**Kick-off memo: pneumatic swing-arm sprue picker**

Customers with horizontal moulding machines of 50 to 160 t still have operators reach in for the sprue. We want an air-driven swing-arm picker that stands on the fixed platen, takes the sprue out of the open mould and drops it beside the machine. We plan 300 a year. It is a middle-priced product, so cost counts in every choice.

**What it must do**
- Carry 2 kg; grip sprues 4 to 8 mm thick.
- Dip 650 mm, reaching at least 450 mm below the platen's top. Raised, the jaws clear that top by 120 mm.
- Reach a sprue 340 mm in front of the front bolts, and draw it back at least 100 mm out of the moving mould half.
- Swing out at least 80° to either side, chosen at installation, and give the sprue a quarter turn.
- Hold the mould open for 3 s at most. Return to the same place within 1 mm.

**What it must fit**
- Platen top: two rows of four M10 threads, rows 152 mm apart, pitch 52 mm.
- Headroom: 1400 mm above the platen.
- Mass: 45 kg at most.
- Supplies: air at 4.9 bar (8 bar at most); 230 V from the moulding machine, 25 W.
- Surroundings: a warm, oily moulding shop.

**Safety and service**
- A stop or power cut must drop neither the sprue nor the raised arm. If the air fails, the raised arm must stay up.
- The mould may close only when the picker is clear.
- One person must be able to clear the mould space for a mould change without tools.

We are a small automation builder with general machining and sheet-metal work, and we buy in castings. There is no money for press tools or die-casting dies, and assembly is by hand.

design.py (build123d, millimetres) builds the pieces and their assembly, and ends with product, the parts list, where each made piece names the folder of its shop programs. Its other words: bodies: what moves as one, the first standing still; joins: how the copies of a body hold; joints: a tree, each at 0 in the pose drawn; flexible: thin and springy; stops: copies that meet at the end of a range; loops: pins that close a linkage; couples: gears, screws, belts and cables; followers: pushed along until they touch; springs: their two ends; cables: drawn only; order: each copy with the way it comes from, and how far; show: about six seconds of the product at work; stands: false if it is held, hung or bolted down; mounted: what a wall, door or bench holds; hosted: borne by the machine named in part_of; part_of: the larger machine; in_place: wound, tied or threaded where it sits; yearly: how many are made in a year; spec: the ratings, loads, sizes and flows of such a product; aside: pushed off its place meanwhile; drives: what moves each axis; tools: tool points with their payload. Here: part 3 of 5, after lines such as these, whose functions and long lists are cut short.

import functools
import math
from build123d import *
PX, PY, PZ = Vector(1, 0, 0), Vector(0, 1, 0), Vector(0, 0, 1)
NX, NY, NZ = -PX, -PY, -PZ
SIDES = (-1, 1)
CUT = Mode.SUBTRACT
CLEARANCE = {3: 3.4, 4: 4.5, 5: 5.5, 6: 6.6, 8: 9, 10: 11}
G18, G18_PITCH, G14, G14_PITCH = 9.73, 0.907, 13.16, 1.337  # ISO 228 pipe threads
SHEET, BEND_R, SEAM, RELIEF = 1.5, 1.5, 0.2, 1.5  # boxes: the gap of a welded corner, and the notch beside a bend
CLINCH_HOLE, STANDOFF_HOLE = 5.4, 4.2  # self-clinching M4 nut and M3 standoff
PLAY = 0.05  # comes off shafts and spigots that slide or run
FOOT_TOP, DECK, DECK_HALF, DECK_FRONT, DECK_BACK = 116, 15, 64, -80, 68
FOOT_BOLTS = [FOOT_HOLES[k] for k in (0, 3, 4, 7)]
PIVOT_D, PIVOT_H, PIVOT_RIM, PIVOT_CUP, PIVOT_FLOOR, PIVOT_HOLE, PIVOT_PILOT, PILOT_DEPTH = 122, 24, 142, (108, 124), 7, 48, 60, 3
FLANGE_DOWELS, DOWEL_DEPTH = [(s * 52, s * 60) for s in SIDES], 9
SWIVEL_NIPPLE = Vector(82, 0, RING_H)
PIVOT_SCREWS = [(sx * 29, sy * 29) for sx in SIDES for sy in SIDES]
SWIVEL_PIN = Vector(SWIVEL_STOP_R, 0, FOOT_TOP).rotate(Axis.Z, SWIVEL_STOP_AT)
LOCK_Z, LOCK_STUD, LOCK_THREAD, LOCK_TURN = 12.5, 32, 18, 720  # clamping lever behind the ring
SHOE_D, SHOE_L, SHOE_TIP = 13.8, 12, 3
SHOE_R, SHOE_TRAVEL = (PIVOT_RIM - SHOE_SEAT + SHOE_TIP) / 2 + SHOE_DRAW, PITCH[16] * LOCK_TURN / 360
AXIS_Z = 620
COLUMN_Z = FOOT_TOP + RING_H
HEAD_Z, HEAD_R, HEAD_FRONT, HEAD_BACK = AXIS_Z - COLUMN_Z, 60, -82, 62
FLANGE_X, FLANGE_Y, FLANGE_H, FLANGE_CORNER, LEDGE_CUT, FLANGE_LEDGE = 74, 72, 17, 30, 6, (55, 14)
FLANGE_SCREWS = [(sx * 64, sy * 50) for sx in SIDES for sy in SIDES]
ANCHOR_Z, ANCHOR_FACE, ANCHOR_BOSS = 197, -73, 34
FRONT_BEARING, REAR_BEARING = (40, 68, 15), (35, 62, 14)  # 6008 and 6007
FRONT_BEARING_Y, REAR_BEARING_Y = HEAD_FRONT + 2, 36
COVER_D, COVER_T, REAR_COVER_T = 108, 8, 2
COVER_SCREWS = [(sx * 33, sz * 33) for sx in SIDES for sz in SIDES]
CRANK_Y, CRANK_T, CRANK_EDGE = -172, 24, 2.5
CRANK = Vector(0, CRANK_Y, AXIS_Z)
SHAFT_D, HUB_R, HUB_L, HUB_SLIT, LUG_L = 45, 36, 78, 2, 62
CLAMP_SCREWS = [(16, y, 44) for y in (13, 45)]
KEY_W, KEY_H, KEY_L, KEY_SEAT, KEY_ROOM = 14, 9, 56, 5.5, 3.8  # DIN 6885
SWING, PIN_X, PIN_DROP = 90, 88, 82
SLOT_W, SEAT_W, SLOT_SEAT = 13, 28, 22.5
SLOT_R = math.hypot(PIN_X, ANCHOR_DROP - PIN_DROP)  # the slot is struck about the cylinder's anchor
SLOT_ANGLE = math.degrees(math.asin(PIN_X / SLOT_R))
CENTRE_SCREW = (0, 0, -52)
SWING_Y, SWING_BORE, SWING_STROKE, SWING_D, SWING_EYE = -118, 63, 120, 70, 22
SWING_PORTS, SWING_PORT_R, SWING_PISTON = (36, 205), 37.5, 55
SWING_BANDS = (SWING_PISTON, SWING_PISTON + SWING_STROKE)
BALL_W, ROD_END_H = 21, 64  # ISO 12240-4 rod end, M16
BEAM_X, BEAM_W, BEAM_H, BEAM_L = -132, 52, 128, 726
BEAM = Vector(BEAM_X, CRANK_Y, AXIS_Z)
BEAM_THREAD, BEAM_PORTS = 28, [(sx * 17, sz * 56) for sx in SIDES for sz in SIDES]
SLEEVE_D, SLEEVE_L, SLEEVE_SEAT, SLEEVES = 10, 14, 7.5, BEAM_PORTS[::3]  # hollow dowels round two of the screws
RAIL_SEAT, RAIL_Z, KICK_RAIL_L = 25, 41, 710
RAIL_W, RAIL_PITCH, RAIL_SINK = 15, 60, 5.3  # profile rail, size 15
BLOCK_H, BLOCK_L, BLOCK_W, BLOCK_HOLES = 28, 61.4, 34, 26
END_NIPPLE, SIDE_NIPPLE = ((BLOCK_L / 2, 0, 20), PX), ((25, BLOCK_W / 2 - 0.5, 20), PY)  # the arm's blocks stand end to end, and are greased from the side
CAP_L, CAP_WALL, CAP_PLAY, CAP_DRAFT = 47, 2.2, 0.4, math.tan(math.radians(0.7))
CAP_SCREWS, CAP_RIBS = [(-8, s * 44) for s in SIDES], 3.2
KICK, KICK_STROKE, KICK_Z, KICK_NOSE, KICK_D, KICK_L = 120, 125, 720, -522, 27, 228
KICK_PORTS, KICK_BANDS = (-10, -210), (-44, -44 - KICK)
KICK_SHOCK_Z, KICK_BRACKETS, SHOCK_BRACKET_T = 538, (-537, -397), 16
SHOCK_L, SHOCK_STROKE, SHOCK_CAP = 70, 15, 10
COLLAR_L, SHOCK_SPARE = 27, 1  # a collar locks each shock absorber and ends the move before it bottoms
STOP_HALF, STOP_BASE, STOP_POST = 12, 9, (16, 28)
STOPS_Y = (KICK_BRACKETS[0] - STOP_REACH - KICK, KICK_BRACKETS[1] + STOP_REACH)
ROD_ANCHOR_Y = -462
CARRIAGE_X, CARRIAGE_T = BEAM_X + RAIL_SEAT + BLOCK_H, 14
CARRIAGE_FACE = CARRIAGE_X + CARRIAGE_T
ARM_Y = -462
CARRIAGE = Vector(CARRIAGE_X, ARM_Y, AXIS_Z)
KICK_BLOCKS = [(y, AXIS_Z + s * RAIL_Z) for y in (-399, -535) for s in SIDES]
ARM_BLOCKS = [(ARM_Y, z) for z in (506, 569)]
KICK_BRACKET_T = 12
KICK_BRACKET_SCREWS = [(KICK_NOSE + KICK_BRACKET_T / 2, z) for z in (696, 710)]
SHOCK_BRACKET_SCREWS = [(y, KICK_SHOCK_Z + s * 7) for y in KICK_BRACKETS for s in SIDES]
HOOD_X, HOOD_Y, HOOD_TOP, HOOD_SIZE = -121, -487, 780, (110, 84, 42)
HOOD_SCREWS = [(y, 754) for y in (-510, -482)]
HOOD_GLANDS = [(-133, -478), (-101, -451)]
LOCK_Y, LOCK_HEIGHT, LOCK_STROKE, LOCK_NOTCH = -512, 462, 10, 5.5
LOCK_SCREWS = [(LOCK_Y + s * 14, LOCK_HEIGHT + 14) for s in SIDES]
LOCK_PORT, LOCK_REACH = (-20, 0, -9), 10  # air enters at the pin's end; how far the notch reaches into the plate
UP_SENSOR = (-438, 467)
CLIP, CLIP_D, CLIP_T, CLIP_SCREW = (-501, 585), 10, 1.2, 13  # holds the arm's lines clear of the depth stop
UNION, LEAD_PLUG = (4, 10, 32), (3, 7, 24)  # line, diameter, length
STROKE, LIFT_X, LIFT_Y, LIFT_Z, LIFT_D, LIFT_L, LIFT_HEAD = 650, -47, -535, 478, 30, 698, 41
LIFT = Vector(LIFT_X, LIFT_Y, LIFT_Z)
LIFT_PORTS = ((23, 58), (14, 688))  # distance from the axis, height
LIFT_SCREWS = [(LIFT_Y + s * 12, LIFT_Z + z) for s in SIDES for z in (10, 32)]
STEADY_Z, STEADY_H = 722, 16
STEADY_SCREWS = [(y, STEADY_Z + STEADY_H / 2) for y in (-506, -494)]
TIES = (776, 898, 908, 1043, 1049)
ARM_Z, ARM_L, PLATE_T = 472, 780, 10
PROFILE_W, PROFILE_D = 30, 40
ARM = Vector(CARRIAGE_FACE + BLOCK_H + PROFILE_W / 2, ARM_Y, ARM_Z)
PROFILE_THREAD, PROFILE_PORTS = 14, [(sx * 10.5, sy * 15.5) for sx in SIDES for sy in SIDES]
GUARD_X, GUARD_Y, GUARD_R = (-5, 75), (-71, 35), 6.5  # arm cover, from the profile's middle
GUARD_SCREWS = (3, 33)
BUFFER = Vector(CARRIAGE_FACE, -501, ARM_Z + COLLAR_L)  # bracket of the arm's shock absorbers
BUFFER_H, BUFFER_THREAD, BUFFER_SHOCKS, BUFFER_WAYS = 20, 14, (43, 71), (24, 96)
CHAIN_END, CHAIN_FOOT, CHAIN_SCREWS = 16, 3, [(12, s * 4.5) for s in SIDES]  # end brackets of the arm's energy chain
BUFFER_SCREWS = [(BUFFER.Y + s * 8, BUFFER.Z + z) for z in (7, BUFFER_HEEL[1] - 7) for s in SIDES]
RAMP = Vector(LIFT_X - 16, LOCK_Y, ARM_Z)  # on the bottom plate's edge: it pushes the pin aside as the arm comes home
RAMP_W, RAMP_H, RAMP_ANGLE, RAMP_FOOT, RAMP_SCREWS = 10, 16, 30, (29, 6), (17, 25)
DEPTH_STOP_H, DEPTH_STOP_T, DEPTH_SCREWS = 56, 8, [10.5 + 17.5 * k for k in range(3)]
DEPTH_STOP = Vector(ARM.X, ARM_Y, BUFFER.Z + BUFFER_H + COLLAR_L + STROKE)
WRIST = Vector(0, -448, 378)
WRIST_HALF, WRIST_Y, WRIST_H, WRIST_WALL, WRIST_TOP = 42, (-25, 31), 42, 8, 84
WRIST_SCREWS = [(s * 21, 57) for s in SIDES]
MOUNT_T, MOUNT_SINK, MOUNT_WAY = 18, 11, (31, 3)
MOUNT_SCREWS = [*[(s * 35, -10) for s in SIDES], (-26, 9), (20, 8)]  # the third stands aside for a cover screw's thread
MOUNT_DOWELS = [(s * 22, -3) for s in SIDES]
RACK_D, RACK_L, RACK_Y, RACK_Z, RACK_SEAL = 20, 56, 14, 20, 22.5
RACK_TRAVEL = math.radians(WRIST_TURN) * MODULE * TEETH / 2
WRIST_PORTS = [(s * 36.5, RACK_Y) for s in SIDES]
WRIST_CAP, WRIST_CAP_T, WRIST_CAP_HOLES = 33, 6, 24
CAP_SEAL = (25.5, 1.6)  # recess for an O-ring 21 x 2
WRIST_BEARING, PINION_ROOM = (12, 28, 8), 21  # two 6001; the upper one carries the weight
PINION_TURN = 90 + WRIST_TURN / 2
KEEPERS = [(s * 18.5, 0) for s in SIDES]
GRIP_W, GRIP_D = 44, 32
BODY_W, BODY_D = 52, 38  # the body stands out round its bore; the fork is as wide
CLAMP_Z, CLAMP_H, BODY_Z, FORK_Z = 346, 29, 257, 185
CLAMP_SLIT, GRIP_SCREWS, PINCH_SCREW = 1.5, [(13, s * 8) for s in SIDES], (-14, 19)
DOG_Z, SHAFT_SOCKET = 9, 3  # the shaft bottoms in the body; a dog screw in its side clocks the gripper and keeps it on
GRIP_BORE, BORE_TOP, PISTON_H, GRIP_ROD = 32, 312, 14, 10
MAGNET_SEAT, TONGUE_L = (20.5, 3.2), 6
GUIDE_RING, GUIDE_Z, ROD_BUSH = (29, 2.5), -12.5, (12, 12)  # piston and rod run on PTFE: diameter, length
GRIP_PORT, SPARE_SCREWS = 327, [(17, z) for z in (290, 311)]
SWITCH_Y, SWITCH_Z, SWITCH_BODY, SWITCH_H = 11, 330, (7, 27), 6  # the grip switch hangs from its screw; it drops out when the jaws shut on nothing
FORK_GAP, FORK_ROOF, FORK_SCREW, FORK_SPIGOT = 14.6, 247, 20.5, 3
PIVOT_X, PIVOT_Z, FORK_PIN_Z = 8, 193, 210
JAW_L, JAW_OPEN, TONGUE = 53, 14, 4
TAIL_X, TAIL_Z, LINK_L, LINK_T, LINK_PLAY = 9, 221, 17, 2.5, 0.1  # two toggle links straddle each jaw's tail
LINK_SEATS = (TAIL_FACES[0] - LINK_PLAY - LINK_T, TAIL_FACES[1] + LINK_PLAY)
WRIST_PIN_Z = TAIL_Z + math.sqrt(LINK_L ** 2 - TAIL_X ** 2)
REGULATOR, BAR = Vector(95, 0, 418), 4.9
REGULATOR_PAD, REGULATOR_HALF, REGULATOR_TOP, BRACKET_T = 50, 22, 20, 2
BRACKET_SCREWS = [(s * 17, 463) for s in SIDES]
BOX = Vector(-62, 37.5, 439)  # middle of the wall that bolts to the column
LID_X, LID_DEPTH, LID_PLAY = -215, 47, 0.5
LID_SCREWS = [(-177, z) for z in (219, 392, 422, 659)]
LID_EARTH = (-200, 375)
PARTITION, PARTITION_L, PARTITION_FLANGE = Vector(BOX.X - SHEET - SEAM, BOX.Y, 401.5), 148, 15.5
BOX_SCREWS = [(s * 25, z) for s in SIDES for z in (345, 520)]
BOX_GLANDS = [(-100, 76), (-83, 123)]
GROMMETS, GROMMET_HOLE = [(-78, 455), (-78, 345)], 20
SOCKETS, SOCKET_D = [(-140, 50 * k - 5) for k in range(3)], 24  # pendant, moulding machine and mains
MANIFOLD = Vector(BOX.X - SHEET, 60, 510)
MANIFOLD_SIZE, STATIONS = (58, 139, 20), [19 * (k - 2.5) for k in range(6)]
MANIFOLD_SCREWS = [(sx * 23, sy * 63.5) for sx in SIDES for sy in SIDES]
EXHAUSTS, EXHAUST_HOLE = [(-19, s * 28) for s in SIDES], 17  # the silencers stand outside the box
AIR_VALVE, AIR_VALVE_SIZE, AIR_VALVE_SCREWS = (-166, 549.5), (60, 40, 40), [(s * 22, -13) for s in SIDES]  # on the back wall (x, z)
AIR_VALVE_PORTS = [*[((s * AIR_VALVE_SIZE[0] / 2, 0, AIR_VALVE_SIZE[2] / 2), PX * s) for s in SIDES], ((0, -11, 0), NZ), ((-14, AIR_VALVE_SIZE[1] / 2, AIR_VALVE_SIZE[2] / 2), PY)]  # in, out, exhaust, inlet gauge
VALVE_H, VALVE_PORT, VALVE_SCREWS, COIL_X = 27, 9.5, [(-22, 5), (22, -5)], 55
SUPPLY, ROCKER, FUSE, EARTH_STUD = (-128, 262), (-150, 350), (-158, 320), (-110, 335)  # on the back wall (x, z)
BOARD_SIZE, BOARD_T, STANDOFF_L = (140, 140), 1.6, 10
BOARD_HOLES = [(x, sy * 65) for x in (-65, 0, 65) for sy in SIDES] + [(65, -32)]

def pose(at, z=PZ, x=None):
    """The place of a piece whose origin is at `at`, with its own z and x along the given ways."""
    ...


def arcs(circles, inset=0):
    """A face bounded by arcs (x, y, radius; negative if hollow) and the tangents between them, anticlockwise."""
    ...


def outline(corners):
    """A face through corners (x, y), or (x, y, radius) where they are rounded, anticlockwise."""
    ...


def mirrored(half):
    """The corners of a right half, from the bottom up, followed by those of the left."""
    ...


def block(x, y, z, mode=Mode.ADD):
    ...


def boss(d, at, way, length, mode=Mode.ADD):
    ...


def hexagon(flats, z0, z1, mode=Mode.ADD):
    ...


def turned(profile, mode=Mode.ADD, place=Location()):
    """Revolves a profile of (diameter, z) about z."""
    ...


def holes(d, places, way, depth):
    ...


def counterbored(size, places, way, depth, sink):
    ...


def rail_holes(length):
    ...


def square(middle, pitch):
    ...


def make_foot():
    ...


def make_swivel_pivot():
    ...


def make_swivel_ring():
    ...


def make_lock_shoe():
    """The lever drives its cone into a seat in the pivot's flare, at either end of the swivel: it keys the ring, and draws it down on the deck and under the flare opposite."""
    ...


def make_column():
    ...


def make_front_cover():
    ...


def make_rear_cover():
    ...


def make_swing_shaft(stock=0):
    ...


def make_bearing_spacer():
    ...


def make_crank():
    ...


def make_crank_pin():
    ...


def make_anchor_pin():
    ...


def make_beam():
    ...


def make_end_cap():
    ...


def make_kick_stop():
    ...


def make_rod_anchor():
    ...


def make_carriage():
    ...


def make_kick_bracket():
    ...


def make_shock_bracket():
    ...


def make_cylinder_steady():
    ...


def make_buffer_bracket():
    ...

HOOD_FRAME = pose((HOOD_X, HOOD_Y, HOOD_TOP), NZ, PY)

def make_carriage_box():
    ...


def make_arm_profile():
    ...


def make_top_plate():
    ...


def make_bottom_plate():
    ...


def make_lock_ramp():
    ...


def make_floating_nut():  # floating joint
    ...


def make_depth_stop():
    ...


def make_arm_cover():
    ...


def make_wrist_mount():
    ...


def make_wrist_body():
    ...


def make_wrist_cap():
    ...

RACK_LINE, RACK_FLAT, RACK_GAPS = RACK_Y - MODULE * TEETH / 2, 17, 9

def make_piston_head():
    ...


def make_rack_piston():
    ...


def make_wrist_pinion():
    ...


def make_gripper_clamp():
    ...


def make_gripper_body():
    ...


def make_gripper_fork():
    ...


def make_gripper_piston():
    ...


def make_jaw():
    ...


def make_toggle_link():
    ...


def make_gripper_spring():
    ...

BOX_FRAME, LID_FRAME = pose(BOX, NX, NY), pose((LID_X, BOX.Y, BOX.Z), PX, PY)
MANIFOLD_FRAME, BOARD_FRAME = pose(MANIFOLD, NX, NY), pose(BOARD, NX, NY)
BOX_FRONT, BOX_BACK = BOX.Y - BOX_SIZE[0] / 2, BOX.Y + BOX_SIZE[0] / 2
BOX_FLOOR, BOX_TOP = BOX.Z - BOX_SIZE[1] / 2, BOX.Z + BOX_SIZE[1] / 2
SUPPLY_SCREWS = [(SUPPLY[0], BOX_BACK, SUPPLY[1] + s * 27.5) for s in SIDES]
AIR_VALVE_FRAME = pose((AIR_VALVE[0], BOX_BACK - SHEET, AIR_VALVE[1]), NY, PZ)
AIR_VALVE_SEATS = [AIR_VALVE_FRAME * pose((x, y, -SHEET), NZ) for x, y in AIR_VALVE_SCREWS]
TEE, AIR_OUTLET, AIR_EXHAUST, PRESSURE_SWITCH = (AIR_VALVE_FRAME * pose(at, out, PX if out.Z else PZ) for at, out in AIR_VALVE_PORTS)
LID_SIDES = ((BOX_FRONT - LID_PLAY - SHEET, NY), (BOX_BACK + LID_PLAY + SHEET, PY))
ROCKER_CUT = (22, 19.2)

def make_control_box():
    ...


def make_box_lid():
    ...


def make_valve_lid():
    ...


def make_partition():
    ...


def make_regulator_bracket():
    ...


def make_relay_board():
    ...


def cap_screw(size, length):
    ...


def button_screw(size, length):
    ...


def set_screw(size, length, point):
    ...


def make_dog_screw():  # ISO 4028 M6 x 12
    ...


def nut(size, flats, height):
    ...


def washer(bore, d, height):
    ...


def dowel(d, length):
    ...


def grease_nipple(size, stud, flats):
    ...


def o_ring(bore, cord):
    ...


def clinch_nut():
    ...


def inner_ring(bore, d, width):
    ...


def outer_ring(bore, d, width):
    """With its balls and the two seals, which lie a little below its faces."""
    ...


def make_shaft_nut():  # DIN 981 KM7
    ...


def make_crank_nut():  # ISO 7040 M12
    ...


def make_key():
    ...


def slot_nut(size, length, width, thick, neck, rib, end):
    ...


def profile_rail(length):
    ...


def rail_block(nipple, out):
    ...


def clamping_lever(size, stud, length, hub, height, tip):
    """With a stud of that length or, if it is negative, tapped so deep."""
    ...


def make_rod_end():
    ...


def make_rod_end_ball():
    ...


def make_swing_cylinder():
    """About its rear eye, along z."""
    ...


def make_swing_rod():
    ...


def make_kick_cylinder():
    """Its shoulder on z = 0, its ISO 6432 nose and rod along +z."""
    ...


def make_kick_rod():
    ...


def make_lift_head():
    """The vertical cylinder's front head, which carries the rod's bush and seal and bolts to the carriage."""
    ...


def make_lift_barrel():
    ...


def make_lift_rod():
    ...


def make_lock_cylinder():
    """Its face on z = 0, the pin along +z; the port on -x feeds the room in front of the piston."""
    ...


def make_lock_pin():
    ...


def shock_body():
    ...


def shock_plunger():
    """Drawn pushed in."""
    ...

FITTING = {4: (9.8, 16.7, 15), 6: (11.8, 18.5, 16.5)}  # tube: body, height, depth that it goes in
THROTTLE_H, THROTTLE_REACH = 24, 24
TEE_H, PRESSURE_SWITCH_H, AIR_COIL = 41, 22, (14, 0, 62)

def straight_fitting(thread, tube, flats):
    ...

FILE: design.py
@functools.cache
def elbow_fitting(thread, stud, tube, flats, body, height, reach, needle=0):
    """The tube goes in from +x; with a needle it is a one-way throttle, whose button lets trapped air out."""
    with BuildPart() as fitting:
        turned([(0, -stud), (thread, -stud), (thread, 0), (flats - 1, 0), (flats - 1, 5), (body + 0.4, 5), (body + 0.4, height + body / 2), (body - 1, height + body / 2 + 0.6), (0, height + body / 2 + 0.6)])
        hexagon(flats, 0, 4.5)
        turned([(0, 0), (body, 0), (body, reach - 2.2), (tube + 2, reach - 2.2), (tube + 2, reach - 1), (body, reach - 1), (body, reach), (0, reach)], place=pose((0, 0, height), PX))
        if needle:
            top = height + body / 2
            hexagon(8, top, top + 3.5)
            boss(5, (0, 0, height), NX, body / 2 + 3)
            turned([(0, top), (4, top), (4, top + needle - 5), (10, top + needle - 5), (10, top + needle), (0, top + needle)])
        holes(tube, [(reach, 0, height)], NX, 15)
        holes(0.5 * tube, [(reach, 0, height)], NX, reach)
        holes(0.6 * tube, [(0, 0, -stud)], PZ, stud + height + tube / 2)
    return fitting.part


def make_air_valve():
    """Its mounting face on z = 0; the air runs along +x."""
    length, width, height = AIR_VALVE_SIZE
    with BuildPart() as valve:
        with BuildSketch():
            RectangleRounded(length, width, 3)
        extrude(amount=height)
        block((AIR_COIL[0] - 14, AIR_COIL[0] + 14), (-9, 9), (height, AIR_COIL[2]))
        for at, out in AIR_VALVE_PORTS:
            holes(G18, [at], -out, 8)
            holes(5, [at], -out, length / 2 if out.X else height / 2)
        holes(4, [(x, y, 0) for x, y in AIR_VALVE_SCREWS], PZ, 9)
    return valve.part


def make_pressure_switch():
    with BuildPart() as switch:
        boss(G18, (0, 0, 0), NZ, 6)
        hexagon(17, 0, 8)
        boss(16, (0, 0, 0), PZ, PRESSURE_SWITCH_H)
    return switch.part


def make_supply_tee():
    with BuildPart() as tee:
        add(elbow_fitting(G18, 6, 8, 14, 14.5, 15.5, 23.5))
        boss(FITTING[4][0], (0, 0, TEE_H), NZ, 19)
        holes(4, [(0, 0, TEE_H)], NZ, FITTING[4][2])
        holes(2.4, [(0, 0, TEE_H)], NZ, TEE_H)
    return tee.part


@functools.cache
def band_switch(d):
    """A reed switch on +x, strapped to a barrel along z."""
    with BuildPart() as switch:
        boss(d + 1.6, (0, 0, -3.5), PZ, 7)
        block((0, d / 2 + 8), (-4.5, 4.5), (-11, 11))
        holes(d, [(0, 0, -11)], PZ, 22)
    return switch.part


@functools.cache
def cable_tie():
    """Round the vertical cylinder and the tube on its +x side."""
    loop = [(0, 0, LIFT_D / 2), (LIFT_D / 2 + 3.2, 0, 3.3)]
    with BuildPart() as tie:
        extrude(arcs(loop, -1), 2.4, both=True)
        extrude(arcs(loop), 2.4, both=True, mode=CUT)
    return tie.part


@functools.cache
def chain_bracket():
    with BuildPart() as bracket:
        block((-8, 16), (-8, 8), (0, CHAIN_FOOT))
        block((-8, 8), (-6.2, 6.2), (0, CHAIN_END))
        block((-5.2, 5.2), (-5.2, 8), (0, CHAIN_END), CUT)
        holes(CLEARANCE[3], [(x, y, 0) for x, y in CHAIN_SCREWS], PZ, CHAIN_FOOT)
    return bracket.part


def make_grip_switch():
    with BuildPart() as switch:
        with BuildSketch():
            Rectangle(14, 8)
            SlotCenterToCenter(6, CLEARANCE[3], mode=CUT)
        extrude(amount=2)
        block(SWITCH_BODY, (-4, 4), (0, SWITCH_H))
    return switch.part


def make_regulator_body():
    with BuildPart() as body:
        with BuildSketch():
            RectangleRounded(2 * REGULATOR_HALF, 2 * REGULATOR_HALF, 7)
        extrude(amount=REGULATOR_TOP, both=True)
        boss(36, (0, 0, -REGULATOR_TOP - 6), PZ, 2 * REGULATOR_TOP + 18)
        turned([(0, 0), (36, 0), (36, 11), (33, 12), (32, 10), (0, 10)], place=pose((REGULATOR_HALF, 0, 0), PX))  # built-in gauge
        for s in SIDES:
            holes(G14, [(0, s * REGULATOR_HALF, 0)], NY * s, 11)
        holes(7, [(0, -REGULATOR_HALF, 0)], PY, 2 * REGULATOR_HALF)
        holes(8, [(0, 0, REGULATOR_TOP + 2), (0, 0, -REGULATOR_TOP - 6)], PZ, 10)
    return body.part


def make_regulator_knob():
    low = REGULATOR_TOP + 12
    with BuildPart() as knob:
        turned([(0, low - 8), (8, low - 8), (8, low), (32, low), (32, low + 8), (35, low + 9), (35, low + 46), (31, low + 49), (0, low + 49)])
        holes(4, [Vector(18.5, 0, low + 20).rotate(Axis.Z, 30 * k) for k in range(12)], PZ, 30)
    return knob.part


def make_filter_bowl():
    top = -REGULATOR_TOP
    with BuildPart() as bowl:
        turned([(8, top - 78), (22, top - 78), (37, top - 68), (41, top), (36, top), (36, top - 7), (32, top - 66), (20, top - 73), (8, top - 73)])
    return bowl.part


def make_filter_element():
    with BuildPart() as element:
        turned([(0, -46), (30, -46), (30, -43), (24, -40), (24, -14), (14, -12), (14, -6), (8, -6), (8, 2), (0, 2)], place=Pos(0, 0, -REGULATOR_TOP))
    return element.part


def make_filter_drain():
    with BuildPart() as drain:
        turned([(0, -16), (7, -16), (7, -11), (15, -10), (15, 0), (8, 0), (8, 5), (0, 5)], place=Pos(0, 0, -REGULATOR_TOP - 78))
    return drain.part


def make_air_inlet():
    with BuildPart() as inlet:
        turned([(0, -9), (G14, -9), (G14, 0), (17, 0), (17, 40), (24, 42), (24, 84), (18, 88), (18, 110), (13, 112), (13, 118), (16, 120), (16, 126), (12, 134), (0, 134)])
        hexagon(19, 0, 10)
        hexagon(21, 92, 102)
        holes(7, [(0, 0, -9)], PZ, 143)
    return inlet.part


def make_manifold():
    width, length, height = MANIFOLD_SIZE
    with BuildPart() as manifold:
        block((-width / 2, width / 2), (-length / 2, length / 2), (0, height))
        counterbored(4, [(x, y, height) for x, y in MANIFOLD_SCREWS], NZ, height, 12)
        holes(G18, [(0, -length / 2, height / 2)], PY, 8)
        holes(G18, [(0, length / 2, height / 2)], NY, 8)
        for s in SIDES:  # pressure gallery, parted by a disc behind the first station
            holes(7, [(0, sum(STATIONS[:2]) / 2 + s, height / 2)], PY * s, length)
        holes(5, [(0, y, height) for y in STATIONS], NZ, height / 2)
        holes(3, [(x, y + at, height) for at in STATIONS for x, y in VALVE_SCREWS], NZ, 9)
        holes(G18, [(x, y, 0) for x, y in EXHAUSTS], PZ, 8)
    return manifold.part


@functools.cache
def valve_body():
    with BuildPart() as body:
        block((-30, 30), (-9, 9), (0, VALVE_H))
        holes(G18, [(s * VALVE_PORT, 0, VALVE_H) for s in SIDES], NZ, 8)
        holes(3.3, [(x, y, 0) for x, y in VALVE_SCREWS], PZ, VALVE_H)
    return body.part


@functools.cache
def valve_coil():
    with BuildPart() as coil:
        block((30, 42), (-8.7, 8.7), (0.5, VALVE_H - 0.5))  # pilot
        block((42, 68), (-8.8, 8.8), (0.5, VALVE_H))
        block((COIL_X - 8, COIL_X + 8), (-7, 7), (VALVE_H, VALVE_H + 14))  # plug
        boss(5, (36, 0, VALVE_H - 1), PZ, 2)  # hand button
    return coil.part


@functools.cache
def port_plug(length):
    """A G1/8 blanking plug or, with a sintered cone of that length, a silencer."""
    with BuildPart() as plug:
        turned([(0, -6), (G18, -6), (G18, 0), (11, 4), (8, 4.5 + length), (0, 4.5 + length)])
        hexagon(13, 0, 4)
    return plug.part


# ================================================================ bought electrics
@functools.cache
def conduit_gland(thread, body, height, bore, conduit):
    with BuildPart() as gland:
        turned([(0, -10), (thread, -10), (thread, 0), (body - 4, 0), (body - 4, 9), (body, 10), (body, height - 2), (body - 3, height), (0, height)])
        hexagon(body - 2, 0, 7)
        holes(bore, [(0, 0, -10)], PZ, height)
        holes(conduit + 0.5, [(0, 0, height)], NZ, height - 12)
    return gland.part


@functools.cache
def grommet():
    with BuildPart() as ring:
        turned([(15, -SHEET - 2), (21, -SHEET - 2), (22.5, -SHEET), (GROMMET_HOLE, -SHEET), (GROMMET_HOLE, 0), (25, 0), (25, 2), (15, 2)])
    return ring.part


@functools.cache
def coupling(line, d, length):
    """A push-in union, or a plug in its socket, in a line along z."""
    half = [(d - 1.5, 0.5), (d, 0.5), (d, length / 2 - 3), (d - 2, length / 2), (line, length / 2)]
    with BuildPart() as part:
        turned([*[(across_it, -z) for across_it, z in reversed(half)], *half])
    return part.part


def make_line_clip():
    """A P-clip on z = 0; the lines run along y."""
    r = CLIP_D / 2 + CLIP_T
    with BuildPart() as clip:
        with BuildSketch(Plane.XZ):
            Rectangle(CLIP_SCREW + 5, 2 * CLIP_T, align=Align.MIN)
            with Locations((0, r)):
                Circle(r)
                Circle(CLIP_D / 2, mode=CUT)
        extrude(amount=5, both=True)
        holes(4.4, [(CLIP_SCREW, 0, 0)], PZ, 2 * CLIP_T)
    return clip.part


@functools.cache
def panel_socket():
    with BuildPart() as socket:
        turned([(0, -14), (SOCKET_D, -14), (SOCKET_D, 0), (30, 0), (30, 2), (SOCKET_D, 2), (SOCKET_D, 12), (20, 12), (20, 3), (0, 3)])
        block((8.5, 11), (-1, 1), (3, 12))  # key
    return socket.part


def make_power_supply():
    with BuildPart() as supply:
        block((-39, 25), (-25.5, 25.5), (0, 28))
        block((25, 39), (-25.5, 25.5), (0, 3))
        block((25, 37), (-20, 20), (0, 15))
        for k in range(6):  # barriers between L, N, earth, minus and plus
            block((25, 37), (7.62 * (k - 2.5) - 0.7, 7.62 * (k - 2.5) + 0.7), (0, 23))
        holes(5, [(8 * i - 27, 8 * j - 12, 28) for i in range(6) for j in range(4)], NZ, 1)
        holes(3, [(s * 27.5, 0, 0) for s in SIDES], PZ, 3)
    return supply.part


def make_fuse_holder():
    with BuildPart() as holder:
        turned([(0, -26), (10, -26), (10, -10), (12, -10), (12, 0), (15, 0), (15, 3), (11, 3), (11, 5), (0, 5)])
        block((-6, 6), (-0.6, 0.6), (3.5, 5), CUT)
        for s in SIDES:
            block((s * 3.2, s * 3.7), (-2.4, 2.4), (-33, -26))
    return holder.part


def make_rocker_switch():
    with BuildPart() as switch:
        block((-ROCKER_CUT[1] / 2, ROCKER_CUT[1] / 2), (-ROCKER_CUT[0] / 2, ROCKER_CUT[0] / 2), (-12.5, 0))
        block((-10.5, 10.5), (-12, 12), (0, 2))
        extrude(Plane.XZ * outline([(-7, 2), (7, 2), (7, 5), (0, 3.5), (-7, 3)]), 9, both=True)
        extrude(Plane.XZ * outline(mirrored([(9.5, -7), (10.1, -SHEET - 0.1)])), 3, both=True)  # snap wings
        for x, y in square((3.5, 0), 8):
            block((x - 0.4, x + 0.4), (y - 2.4, y + 2.4), (-20, -12))
    return switch.part


# ================================================================ places
SWIVEL_LOCK = pose((0, SHOE_R, FOOT_TOP + LOCK_Z), PY, PZ)
SWING_FRAME = Pos(0, SWING_Y, ANCHOR_Z) * Rot(0, SLOT_ANGLE, 0)
SWING_WAY = PZ.rotate(Axis.Y, SLOT_ANGLE)
CRANK_PIN = Vector(PIN_X, SWING_Y, AXIS_Z - PIN_DROP)
KICK_FRAME = pose((BEAM_X, KICK_NOSE, KICK_Z), PY, NX)
KICK_GUIDES = [pose((BEAM_X + RAIL_SEAT, y, z), PX, PY if y > ARM_Y else NY) for y, z in KICK_BLOCKS]
ARM_GUIDES = [pose((CARRIAGE_FACE + BLOCK_H, y, z), NX, PZ) for y, z in ARM_BLOCKS]
SLIDERS = [pose((BEAM_X, STOPS_Y[0], AXIS_Z - BEAM_H / 2), NZ, NX), pose((BEAM_X, STOPS_Y[1], AXIS_Z - BEAM_H / 2), NZ, PX), pose((BEAM_X, ROD_ANCHOR_Y, AXIS_Z + BEAM_H / 2), PZ, NX)]
COLLARS = [*[pose((BEAM_X, y + s * SHOCK_BRACKET_T / 2, KICK_SHOCK_Z), PY * s, PX) for s, y in zip(SIDES, KICK_BRACKETS)],  # kick forward and back, arm down and up
           pose(BUFFER + (BUFFER_SHOCKS[0], 0, BUFFER_H), PZ, PY), pose(BUFFER + PX * BUFFER_SHOCKS[1], NZ, PX)]
SHOCKS = [collar * Pos(0, 0, COLLAR_L - SHOCK_SPARE - SHOCK_CAP) for collar in COLLARS]
CHAIN_ENDS = [BUFFER + (BUFFER_WAYS[1], 0, BUFFER_H), Vector(MOUNT_WAY[0], WRIST.Y + MOUNT_WAY[1], ARM_Z)]
CYLINDER_PORTS = [*[SWING_FRAME * pose((-SWING_PORT_R, 0, z), NX, way) for z, way in zip(SWING_PORTS, (PZ, NZ))],
                  *[pose(LIFT + (0, -r, z), NY, way) for (r, z), way in zip(LIFT_PORTS, (PZ, NZ))]]
KICK_THROTTLES = [KICK_FRAME * pose((KICK_D / 2, 0, z), PX, PZ) for z in KICK_PORTS]
SWING_SWITCHES = [SWING_FRAME * Pos(0, 0, z) * Rot(0, 0, 135) for z in SWING_BANDS]
KICK_SWITCHES = [KICK_FRAME * Pos(0, 0, z) * Rot(0, 0, -40) for z in KICK_BANDS]
LOCK_FRAME = pose((CARRIAGE_X, LOCK_Y, LOCK_HEIGHT), PX, PY)
SMALL_FITTINGS = [LOCK_FRAME * pose(LOCK_PORT, NX, PZ), *[pose(WRIST + (x, y, WRIST_H)) for x, y in WRIST_PORTS], pose((-BODY_W / 2, WRIST.Y, GRIP_PORT), NX)]
GRIP_SWITCH = pose((-BODY_W / 2, WRIST.Y + SWITCH_Y, SWITCH_Z), NX, NZ)
VALVES = [MANIFOLD_FRAME * Pos(0, y, MANIFOLD_SIZE[2]) for y in STATIONS]  # grip, swing, vertical, kick, wrist, drop lock
VALVE_PORTS = [valve * Rot(0, 0, turn) * Pos(VALVE_PORT, 0, VALVE_H) for valve in VALVES for turn in (0, 180)]
COILS = [valve * Rot(0, 0, turn) for valve in VALVES for turn in (180, 0)][:-1]  # each coil feeds the port, and hangs on the plug, of its own number
GALLERY = [MANIFOLD_FRAME * pose((0, s * MANIFOLD_SIZE[1] / 2, MANIFOLD_SIZE[2] / 2), PY * s, PZ) for s in SIDES]
OUTLET = pose(REGULATOR + NY * REGULATOR_HALF, NY, NX)
CHECK_VALVE, CHECK_VALVE_SEAT = (4, 12, 40), pose((-127, MANIFOLD.Y, 425), PX)  # in the gripper's feed: line, diameter, length
GLAND_SEATS = [[Vector(*box, BOX_TOP), Vector(*hood, HOOD_TOP)] for box, hood in zip(BOX_GLANDS, HOOD_GLANDS)]
SUPPLY_FRAME, ROCKER_FRAME = pose((SUPPLY[0], BOX_BACK - SHEET, SUPPLY[1]), NY, PZ), pose((ROCKER[0], BOX_BACK, ROCKER[1]), PY, PZ)
FUSE_FRAME = pose((FUSE[0], BOX_BACK, FUSE[1]), PY, PZ)
EARTH_POINTS = [pose((EARTH_STUD[0], BOX_BACK - SHEET, EARTH_STUD[1]), NY), pose((LID_EARTH[0], BOX_BACK + LID_PLAY, LID_EARTH[1]), NY)]
BOX_SIDES = ((BOX_FRONT, NY), (BOX_BACK, PY))
HANDS = [Pos(0, WRIST.Y, 0) * Rot(0, 0, turn) for turn in (0, 180)]
TIE_TURN = -72
SADDLE_Z, SADDLE_SPREAD = 431, 2.8
ARM_COUPLINGS = [pose((CARRIAGE_FACE + x, y, 636), NZ) for x, y in ((21, -495), (9, -495), (9, -506), (21, -506))]  # the arm's three tubes and its lead part here
LEAD_PLUGS = [*[pose((x, -500, 706), NY) for x in (-166, -175)], pose((-85.5, -450, 620), NZ), ARM_COUPLINGS[3], pose((-26, WRIST.Y - SADDLE_SPREAD, SADDLE_Z), NX)]


def on_wrist(z, x=0, y=0):
    return Vector(x, WRIST.Y + y, z)


def from_front(places, sink=6):
    return [pose((CARRIAGE_FACE - sink, y, z), PX) for y, z in places]


def from_back(places):
    return [pose((CARRIAGE_X + 6, y, z), NX) for y, z in places]


if __name__ == "__main__":
    kick_stop, shock_bracket, wrist_cap, jaw, toggle_link = make_kick_stop(), make_shock_bracket(), make_wrist_cap(), make_jaw(), make_toggle_link()
    kick_block, arm_block, piston_head = rail_block(*END_NIPPLE), rail_block(*SIDE_NIPPLE), make_piston_head()
    assembly = Compound(children=[
        Pos(0, 0, 0) * make_foot(),  # Foot-1
        *[Pos(at) * washer(10.5, 20, 2) for at in FOOT_BOLTS],  # Foot washer
        *[Pos(x, y, z + 2) * cap_screw(10, 35) for x, y, z in FOOT_BOLTS],  # Foot bolt
        Pos(SWIVEL_PIN - PZ * 15.5) * dowel(8, 20),  # Swivel stop pin-1
        Pos(0, 0, FOOT_TOP) * make_swivel_ring(),  # Swivel ring-1
        Pos(0, 0, FOOT_TOP) * make_swivel_pivot(),  # Swivel pivot-1
        *[Pos(x, y, FOOT_TOP + PIVOT_FLOOR) * cap_screw(8, 20) for x, y in PIVOT_SCREWS],  # Pivot screw
        SWIVEL_LOCK * make_lock_shoe(),  # Lock shoe-1
        SWIVEL_LOCK * Pos(0, 0, SHOE_L + LOCK_STUD) * Rot(0, 0, -90) * clamping_lever(16, LOCK_STUD, 108, 30, 42, 63),  # Swivel lever-1
        Pos(SWIVEL_NIPPLE + PZ * FOOT_TOP) * grease_nipple(6, 5.5, 7),  # Swivel nipple-1
        *[Pos(x, y, COLUMN_Z - 8) * dowel(6, 16) for x, y in FLANGE_DOWELS],  # Flange dowel
        Pos(0, 0, COLUMN_Z) * make_column(),  # Column-1
        *[Pos(x, y, COLUMN_Z + FLANGE_LEDGE[1]) * cap_screw(8, 25) for x, y in FLANGE_SCREWS],  # Flange screw

        pose(CRANK, PY, NZ) * make_swing_shaft(),  # Swing shaft-1
        pose((0, FRONT_BEARING_Y, AXIS_Z), PY) * inner_ring(*FRONT_BEARING),  # Front bearing inner ring-1
        pose((0, FRONT_BEARING_Y, AXIS_Z), PY) * outer_ring(*FRONT_BEARING),  # Front bearing outer ring-1
        pose((0, REAR_BEARING_Y, AXIS_Z), NY) * make_bearing_spacer(),  # Bearing spacer-1
        pose((0, REAR_BEARING_Y, AXIS_Z), PY) * inner_ring(*REAR_BEARING),  # Rear bearing inner ring-1
        pose((0, REAR_BEARING_Y, AXIS_Z), PY) * outer_ring(*REAR_BEARING),  # Rear bearing outer ring-1
        pose((0, REAR_BEARING_Y + REAR_BEARING[2], AXIS_Z), PY) * make_shaft_nut(),  # Shaft nut-1
        pose((0, HEAD_FRONT, AXIS_Z), NY, PX) * make_front_cover(),  # Front cover-1
        pose((0, HEAD_BACK, AXIS_Z), PY, PX) * make_rear_cover(),  # Rear cover-1
        *[pose((x, y, AXIS_Z + z), way) * cap_screw(5, 12) for y, way in ((HEAD_FRONT - 3, NY), (HEAD_BACK + REAR_COVER_T, PY)) for x, z in COVER_SCREWS],  # Head screw
        pose(CRANK + (0, HUB_L / 2, KEY_SEAT - SHAFT_D / 2), NZ, PY) * make_key(),  # Key-1
        Pos(CRANK) * make_crank(),  # Crank-1
        *[pose(CRANK + at, PX) * cap_screw(8, 40) for at in CLAMP_SCREWS],  # Hub screw
        pose(CRANK + CENTRE_SCREW, NY) * cap_screw(5, 8),  # Centre screw-1
        pose((PIN_X, CRANK_Y + SLOT_SEAT, CRANK_PIN.Z), PY, PX) * make_crank_pin(),  # Crank pin-1
        pose((PIN_X, CRANK_Y, CRANK_PIN.Z), NY) * washer(13, 24, 2.5),  # Crank washer-1
        pose((PIN_X, CRANK_Y - 2.5, CRANK_PIN.Z), NY) * make_crank_nut(),  # Crank nut-1
        pose((0, ANCHOR_FACE, ANCHOR_Z), NY, PX) * make_anchor_pin(),  # Anchor pin-1
        *[pose(at, way) * washer(8.4, 24, 2) for at, way in ((CRANK_PIN + PY * BALL_W / 2, PY), ((0, SWING_Y - SWING_EYE / 2 - 0.2, ANCHOR_Z), NY))],  # Pin washer
        *[pose(at, way) * Pos(0, 0, 2) * cap_screw(8, 16) for at, way in ((CRANK_PIN + PY * BALL_W / 2, PY), ((0, SWING_Y - SWING_EYE / 2 - 0.2, ANCHOR_Z), NY))],  # Pin screw
        SWING_FRAME * make_swing_cylinder(),  # Swing cylinder-1
        SWING_FRAME * make_swing_rod(),  # Swing cylinder rod-1
        SWING_FRAME * Pos(0, 0, SLOT_R - ROD_END_H - 8) * nut(16, 24, 8),  # Rod end nut-1
        SWING_FRAME * Pos(0, 0, SLOT_R) * make_rod_end(),  # Rod end-1
        Pos(CRANK_PIN) * make_rod_end_ball(),  # Rod end ball-1
        *[place * band_switch(SWING_D) for place in SWING_SWITCHES],  # Swing switch
        *[place * elbow_fitting(G18, 6, 6, 14, 13, THROTTLE_H, THROTTLE_REACH, 14) for place in CYLINDER_PORTS],  # Throttle

        Pos(BEAM) * make_beam(),  # Beam-1
        *[pose(BEAM + (x, -SLEEVE_L / 2, z), PY) * washer(8.4, SLEEVE_D, SLEEVE_L) for x, z in SLEEVES],  # Dowel sleeve
        *[pose(BEAM + (x, CRANK_T - 9, z), PY) * cap_screw(8, 40) for x, z in BEAM_PORTS],  # Beam screw
        *[pose(BEAM + (RAIL_SEAT, 0, s * RAIL_Z), PX, NY) * profile_rail(KICK_RAIL_L) for s in SIDES],  # Kick rail
        *[pose(BEAM + (RAIL_SEAT + RAIL_W - RAIL_SINK, -y, s * RAIL_Z), PX) * cap_screw(4, 20) for s in SIDES for y in rail_holes(KICK_RAIL_L)],  # Rail screw
        *[place * kick_block for place in KICK_GUIDES],  # Kick block
        Pos(BEAM + NY * KICK_RAIL_L) * make_end_cap(),  # End cap-1
        *[pose(BEAM + (BEAM_W / 2 + CAP_PLAY + CAP_WALL + y * CAP_DRAFT, y - KICK_RAIL_L, z), PX) * cap_screw(4, 12) for y, z in CAP_SCREWS],  # End cap screw
        *[place * kick_stop for place in SLIDERS[:2]],  # Kick stop
        SLIDERS[2] * make_rod_anchor(),  # Rod anchor-1
        *[place * Pos(0, 0, -4.5) * Rot(0, 0, 90) * slot_nut(8, 22, 13.5, 6.4, 7.8, 1.2, 8) for place in SLIDERS],  # Beam slot nut

        *[place * Pos(0, 0, STOP_BASE) * Rot(0, 0, -90) * clamping_lever(8, 20, 63, 18.5, 26, 39) for place in SLIDERS],  # Clamping lever

        Pos(CARRIAGE) * make_carriage(),  # Carriage-1
        *[place * cap_screw(4, 12) for b in KICK_BLOCKS for place in from_front(square(b, BLOCK_HOLES))],  # Block screw
        *[place * arm_block for place in ARM_GUIDES],  # Arm block
        *[place * pose(*port) * grease_nipple(4, 3.5, 5) for places, port in ((KICK_GUIDES, END_NIPPLE), (ARM_GUIDES, SIDE_NIPPLE)) for place in places],  # Block nipple
        *[place * cap_screw(4, 12) for b in ARM_BLOCKS for place in from_back(square(b, BLOCK_HOLES))],  # Block screw
        *[place * cap_screw(5, 16) for place in from_front(KICK_BRACKET_SCREWS + SHOCK_BRACKET_SCREWS + LOCK_SCREWS) + from_back(LIFT_SCREWS) + from_front(STEADY_SCREWS, -8)],  # Carriage screw
        *[place * cap_screw(6, 20) for place in from_back(BUFFER_SCREWS)],  # Buffer screw
        Pos(BEAM_X, KICK_NOSE, KICK_Z) * make_kick_bracket(),  # Kick bracket-1
        KICK_FRAME * make_kick_cylinder(),  # Kick cylinder-1
        KICK_FRAME * make_kick_rod(),  # Kick cylinder rod-1
        KICK_FRAME * Pos(0, 0, KICK_BRACKET_T) * nut(22, 27, 7),  # Nose nut-1
        pose((BEAM_X, ROD_ANCHOR_Y - STOP_POST[1], KICK_Z), NY) * nut(8, 13, 4),  # Kick rod nut-1
        *[place * elbow_fitting(5, 4, 4, 8, 10, 10, 18.5, 6) for place in KICK_THROTTLES],  # Kick throttle
        *[place * band_switch(KICK_D) for place in KICK_SWITCHES],  # Kick switch
        *[Pos(BEAM_X, y, KICK_SHOCK_Z) * shock_bracket for y in KICK_BRACKETS],  # Shock bracket
        Pos(BUFFER) * make_buffer_bracket(),  # Buffer bracket-1
        *[place * shock_body() for place in SHOCKS],  # Shock absorber
        *[place * Pos(0, 0, out) * shock_plunger() for place, out in zip(SHOCKS, 2 * (SHOCK_STROKE, SHOCK_SPARE))],  # Shock plunger
        *[place * nut(14, 19, COLLAR_L) for place in COLLARS],  # Stop collar
        *[Pos(at) * chain_bracket() for at in CHAIN_ENDS],  # Chain bracket
        *[Pos(at + (x, y, CHAIN_FOOT)) * button_screw(3, 8) for at in CHAIN_ENDS for x, y in CHAIN_SCREWS],  # Chain screw
        Pos(LIFT) * make_lift_head(),  # Vertical cylinder head-1
        Pos(LIFT) * make_lift_barrel(),  # Vertical cylinder-1
        Pos(LIFT) * make_lift_rod(),  # Vertical cylinder rod-1
        Pos(LIFT_X, LIFT_Y, STEADY_Z) * make_cylinder_steady(),  # Cylinder steady-1
        *[Pos(LIFT_X, LIFT_Y, z) * Rot(0, 0, TIE_TURN) * cable_tie() for z in TIES],  # Cable tie
        LOCK_FRAME * make_lock_cylinder(),  # Drop lock-1
        LOCK_FRAME * make_lock_pin(),  # Drop lock pin-1
        pose((CARRIAGE_FACE + 1, *UP_SENSOR), NX) * dowel(8, 36),  # Arm up sensor-1
        pose((CARRIAGE_X, *UP_SENSOR), NX) * nut(8, 13, 4),  # Sensor nut-1
        HOOD_FRAME * make_carriage_box(),  # Carriage box-1
        *[pose((CARRIAGE_X - SHEET, y, z), NX) * clinch_nut() for y, z in HOOD_SCREWS],  # Clinch nut
        *[place * cap_screw(4, 12) for place in from_front(HOOD_SCREWS)],  # Carriage box screw
        pose((CARRIAGE_FACE, *CLIP), PX, PY) * make_line_clip(),  # Line clip-1
        pose((CARRIAGE_FACE + 2 * CLIP_T, CLIP[0] + CLIP_SCREW, CLIP[1]), PX) * button_screw(4, 10),  # Clip screw-1
        *[place * coupling(*UNION) for place in ARM_COUPLINGS[:3]],  # Tube union
        *[place * coupling(*LEAD_PLUG) for place in LEAD_PLUGS],  # Lead plug

        Pos(ARM) * make_arm_profile(),  # Arm profile-1
        pose(ARM + NX * PROFILE_W / 2, NX, PZ) * profile_rail(ARM_L),  # Arm rail-1
        *[pose(ARM + (RAIL_SINK - RAIL_W - PROFILE_W / 2, 0, z), NX) * cap_screw(4, 20) for z in rail_holes(ARM_L)],  # Rail screw
        Pos(ARM + NZ * PLATE_T) * make_bottom_plate(),  # Bottom plate-1
        Pos(RAMP) * make_lock_ramp(),  # Lock ramp-1
        *[pose(RAMP + (x, 0, 4 - PLATE_T), NZ) * cap_screw(4, 12) for x in RAMP_SCREWS],  # Ramp screw
        Pos(ARM + PZ * ARM_L) * make_top_plate(),  # Top plate-1
        *[pose(ARM + (x, y, z), way) * cap_screw(5, 16) for z, way in ((-4.5, NZ), (ARM_L + 4.5, PZ)) for x, y in PROFILE_PORTS],  # Plate screw
        Pos(LIFT_X, LIFT_Y, ARM_Z - 5) * make_floating_nut(),  # Floating nut-1
        Pos(LIFT_X, LIFT_Y, ARM_Z + 0.2) * washer(8.4, 16, 1.6),  # Rod washer-1
        Pos(DEPTH_STOP) * make_depth_stop(),  # Depth stop-1
        *[pose(DEPTH_STOP + (0, PROFILE_D / 2 - 3, z), PY, NZ) * slot_nut(5, 17, 10.6, 5, 5.9, 0.9, 6) for z in DEPTH_SCREWS],  # Arm slot nut
        *[pose(DEPTH_STOP + (0, PROFILE_D / 2 + DEPTH_STOP_T, z), PY) * cap_screw(5, 16) for z in DEPTH_SCREWS],  # Depth stop screw
        pose(ARM + (GUARD_X[1], sum(GUARD_Y) / 2, ARM_L / 2), NX, NY) * make_arm_cover(),  # Arm cover-1
        *[pose(ARM + (x, y, z), way) * button_screw(4, 8) for y, way in zip(GUARD_Y, (NY, PY)) for x in GUARD_SCREWS for z in (-PLATE_T / 2, ARM_L + PLATE_T / 2)],  # Cover screw

        Pos(WRIST) * make_wrist_mount(),  # Wrist mount-1
        *[Pos(WRIST + (x, y, WRIST_TOP - 10)) * dowel(4, 16) for x, y in MOUNT_DOWELS],  # Mount dowel
        *[pose(WRIST + (x, y, WRIST_TOP - MOUNT_T + MOUNT_SINK), NZ) * cap_screw(5, 16) for x, y in MOUNT_SCREWS],  # Mount screw
        Pos(WRIST) * make_wrist_body(),  # Wrist body-1
        *[pose(WRIST + (x, y, z), way) * cap_screw(5, 16) for y, way in zip(WRIST_Y, (NY, PY)) for x, z in WRIST_SCREWS],  # Wrist screw
        pose(WRIST + (-RACK_TRAVEL / 2, RACK_Y, RACK_Z), PX, NY) * make_rack_piston(),  # Rack piston-1
        *[pose(WRIST + (s * RACK_FLAT - RACK_TRAVEL / 2, RACK_Y, RACK_Z), PX * s) * piston_head for s in SIDES],  # Piston head
        *[pose(WRIST + (s * RACK_SEAL - RACK_TRAVEL / 2, RACK_Y, RACK_Z), PX) * o_ring(16, 2) for s in SIDES],  # Rack seal
        *[pose(WRIST + (s * (WRIST_HALF - CAP_SEAL[1] / 2), RACK_Y, RACK_Z), PX) * o_ring(21, 2) for s in SIDES],  # Cap seal
        *[pose(WRIST + (s * WRIST_HALF, RACK_Y, RACK_Z), PX * s, PY) * wrist_cap for s in SIDES],  # Wrist cap
        *[pose(WRIST + (s * (WRIST_HALF + WRIST_CAP_T), y, z), PX * s) * cap_screw(4, 12) for s in SIDES for y, z in square((RACK_Y, RACK_Z), WRIST_CAP_HOLES)],  # Wrist cap screw
        *[pose(WRIST + (s * ((RACK_L + RACK_TRAVEL) / 2 + 35), RACK_Y, RACK_Z), PX * s) * set_screw(6, 35, 4.8) for s in SIDES],  # Wrist stop screw
        *[pose(WRIST + (s * (WRIST_HALF + WRIST_CAP_T), RACK_Y, RACK_Z), PX * s) * nut(6, 10, 6) for s in SIDES],  # Sealing nut
        Pos(WRIST) * Rot(0, 0, PINION_TURN) * make_wrist_pinion(),  # Wrist pinion-1
        Pos(WRIST) * inner_ring(*WRIST_BEARING),  # Lower bearing inner ring-1
        Pos(WRIST) * outer_ring(*WRIST_BEARING),  # Lower bearing outer ring-1
        pose(WRIST + PZ * WRIST_H, NZ) * inner_ring(*WRIST_BEARING),  # Upper bearing inner ring-1
        pose(WRIST + PZ * WRIST_H, NZ) * outer_ring(*WRIST_BEARING),  # Upper bearing outer ring-1
        *[Pos(WRIST + (x, y, WRIST_H)) * washer(4.3, 12, 1) for x, y in KEEPERS],  # Keeper washer
        *[Pos(WRIST + (x, y, WRIST_H + 1)) * button_screw(4, 8) for x, y in KEEPERS],  # Keeper screw
        Pos(WRIST + PZ * WRIST_H) * washer(5.3, 15, 1.2),  # Pinion washer-1
        Pos(WRIST + PZ * (WRIST_H + 1.2)) * button_screw(5, 10),  # Pinion screw-1

        Pos(on_wrist(CLAMP_Z)) * make_gripper_clamp(),  # Gripper clamp-1
        pose(on_wrist(CLAMP_Z + PINCH_SCREW[1], PINCH_SCREW[0], 5 - GRIP_D / 2), NY) * cap_screw(4, 20),  # Pinch screw-1
        pose(on_wrist(CLAMP_Z + DOG_Z, 0, GRIP_D / 2 - 1), PY) * make_dog_screw(),  # Dog screw-1
        *[Pos(on_wrist(CLAMP_Z + CLAMP_H - 17, x, y)) * cap_screw(5, 20) for x, y in GRIP_SCREWS],  # Gripper screw
        Pos(on_wrist(BODY_Z)) * make_gripper_body(),  # Gripper body-1
        Pos(on_wrist(BORE_TOP)) * make_gripper_piston(),  # Gripper piston-1
        Pos(on_wrist(BORE_TOP - PISTON_H / 2)) * o_ring(28, 2),  # Piston seal-1
        Pos(on_wrist(BORE_TOP + GUIDE_Z)) * washer(GUIDE_RING[0], GRIP_BORE - PLAY, GUIDE_RING[1]),  # Guide ring-1
        Pos(on_wrist(BORE_TOP - MAGNET_SEAT[1])) * washer(0, 20, 3),  # Piston magnet-1
        Pos(on_wrist(BODY_Z + FORK_SPIGOT)) * make_gripper_spring(),  # Gripper spring-1
        Pos(on_wrist(BODY_Z)) * make_gripper_fork(),  # Gripper fork-1
        pose(on_wrist(BODY_Z + FORK_SPIGOT - 0.5), NZ) * washer(GRIP_ROD, *ROD_BUSH),  # Rod bush-1
        *[pose(on_wrist(BODY_Z - 5, s * FORK_SCREW), NZ) * cap_screw(4, 12) for s in SIDES],  # Fork screw
        *[hand * pose((PIVOT_X, 0, PIVOT_Z), NY, PX) * Rot(0, 0, JAW_OPEN) * jaw for hand in HANDS],  # Jaw
        *[hand * pose((PIVOT_X, GRIP_D / 2, PIVOT_Z), NY) * dowel(5, GRIP_D) for hand in HANDS],  # Pivot pin
        pose(on_wrist(FORK_PIN_Z, 0, GRIP_D / 2), NY) * dowel(4, GRIP_D),  # Fork pin-1
        *[hand * pose((0, -y, WRIST_PIN_Z), NY, Vector(TAIL_X, 0, TAIL_Z - WRIST_PIN_Z)) * toggle_link for hand in HANDS for y in LINK_SEATS],  # Toggle link
        *[pose(on_wrist(z, x, 7), NY) * dowel(4, 14) for x, z in ((TAIL_X, TAIL_Z), (-TAIL_X, TAIL_Z), (0, WRIST_PIN_Z))],  # Link pin
        GRIP_SWITCH * make_grip_switch(),  # Grip switch-1
        GRIP_SWITCH * Pos(0, 0, 2) * button_screw(3, 6),  # Switch screw-1
        *[pose(on_wrist(z, x, -BODY_D / 2), NY) * button_screw(3, 6) for x, z in SPARE_SCREWS],  # Switch screw
        *[place * straight_fitting(5, 4, 10) for place in SMALL_FITTINGS],  # Small fitting

        Pos(REGULATOR + PZ * REGULATOR_TOP) * make_regulator_bracket(),  # Regulator bracket-1
        *[pose((REGULATOR_PAD + BRACKET_T, y, z), PX) * cap_screw(5, 12) for y, z in BRACKET_SCREWS],  # Bracket screw
        Pos(REGULATOR) * make_regulator_body(),  # Regulator body-1
        Pos(REGULATOR) * make_regulator_knob(),  # Regulator knob-1
        Pos(REGULATOR) * make_filter_bowl(),  # Filter bowl-1
        Pos(REGULATOR) * make_filter_element(),  # Filter element-1
        Pos(REGULATOR) * make_filter_drain(),  # Filter drain-1
        Pos(REGULATOR + PZ * (REGULATOR_TOP + BRACKET_T)) * nut(36, 42, 8),  # Regulator nut-1
        pose(REGULATOR + PY * REGULATOR_HALF, PY) * make_air_inlet(),  # Air inlet-1
        OUTLET * elbow_fitting(G14, 7, 8, 16, 14.5, 15.5, 23.5),  # Outlet elbow-1

        BOX_FRAME * make_control_box(),  # Control box-1
        Pos(PARTITION) * make_partition(),  # Partition-1
        *[pose((BOX.X - SHEET, y, z), NX) * cap_screw(6, 10) for y, z in BOX_SCREWS],  # Box screw
        *[MANIFOLD_FRAME * pose((x, y, -SHEET), NZ) * clinch_nut() for x, y in MANIFOLD_SCREWS],  # Clinch nut
        *[pose(Vector(x, y, z) - out * SHEET, -out) * clinch_nut() for y, out in BOX_SIDES for x, z in LID_SCREWS],  # Clinch nut
        *[place * clinch_nut() for place in EARTH_POINTS],  # Clinch nut
        *[place * pose((0, 0, -SHEET), NZ) * button_screw(4, 10) for place in EARTH_POINTS],  # Earth stud
        *[place * Pos(0, 0, 2) * nut(4, 7, 3.2) for place in EARTH_POINTS],  # Earth nut
        LID_FRAME * make_box_lid(),  # Box lid-1
        LID_FRAME * make_valve_lid(),  # Valve lid-1
        *[pose((x, y, z), out) * button_screw(4, 8) for y, out in LID_SIDES for x, z in LID_SCREWS],  # Lid screw
        MANIFOLD_FRAME * make_manifold(),  # Manifold-1
        *[MANIFOLD_FRAME * Pos(x, y, MANIFOLD_SIZE[2] - 12) * cap_screw(4, 12) for x, y in MANIFOLD_SCREWS],  # Manifold screw
        VALVES[0] * valve_body(),  # Grip valve-1
        *[place * valve_body() for place in VALVES[1:5]],  # Valve
        VALVES[5] * valve_body(),  # Lock valve-1
        *[place * valve_coil() for place in COILS[:2]],  # Grip valve coil
        *[place * valve_coil() for place in COILS[2:10]],  # Valve coil
        COILS[10] * valve_coil(),  # Lock valve coil-1
        *[place * Pos(x, y, VALVE_H) * cap_screw(3, 35) for place in VALVES for x, y in VALVE_SCREWS],  # Valve screw
        *[place * straight_fitting(G18, 6, 13) for place in VALVE_PORTS[2:6]],  # Fitting 6 mm
        *[VALVE_PORTS[k] * straight_fitting(G18, 4, 13) for k in (0, 6, 7, 10)],  # Fitting 4 mm
        *[place * elbow_fitting(G18, 6, 4, 14, 11, THROTTLE_H, THROTTLE_REACH, 14) for place in VALVE_PORTS[8:10]],  # Valve throttle 4 mm
        *[VALVE_PORTS[k] * port_plug(0) for k in (1, 11)],  # Port plug
        GALLERY[0] * elbow_fitting(G18, 6, 4, 14, 11, 15.5, 23.5),  # Elbow 4 mm-1
        *[place * elbow_fitting(G18, 6, 8, 14, 14.5, 15.5, 23.5) for place in (GALLERY[1], AIR_OUTLET)],  # Elbow 8 mm
        AIR_VALVE_FRAME * make_air_valve(),  # Air valve-1
        *[place * button_screw(4, 8) for place in AIR_VALVE_SEATS],  # Air valve screw
        TEE * make_supply_tee(),  # Supply tee-1
        PRESSURE_SWITCH * make_pressure_switch(),  # Pressure switch-1
        CHECK_VALVE_SEAT * coupling(*CHECK_VALVE),  # Check valve-1
        *[place * port_plug(12) for place in (*[MANIFOLD_FRAME * pose((x, y, 0), NZ) for x, y in EXHAUSTS], AIR_EXHAUST)],  # Silencer
        *[BOARD_FRAME * Pos(x, y, -STANDOFF_L) * washer(3, STANDOFF_HOLE, STANDOFF_L) for x, y in BOARD_HOLES],  # Standoff
        BOARD_FRAME * make_relay_board(),  # Relay board-1
        *[BOARD_FRAME * Pos(x, y, BOARD_T) * button_screw(3, 6) for x, y in BOARD_HOLES],  # Board screw
        SUPPLY_FRAME * make_power_supply(),  # Power supply-1
        *[pose(at, PY) * button_screw(3, 4) for at in SUPPLY_SCREWS],  # Supply screw
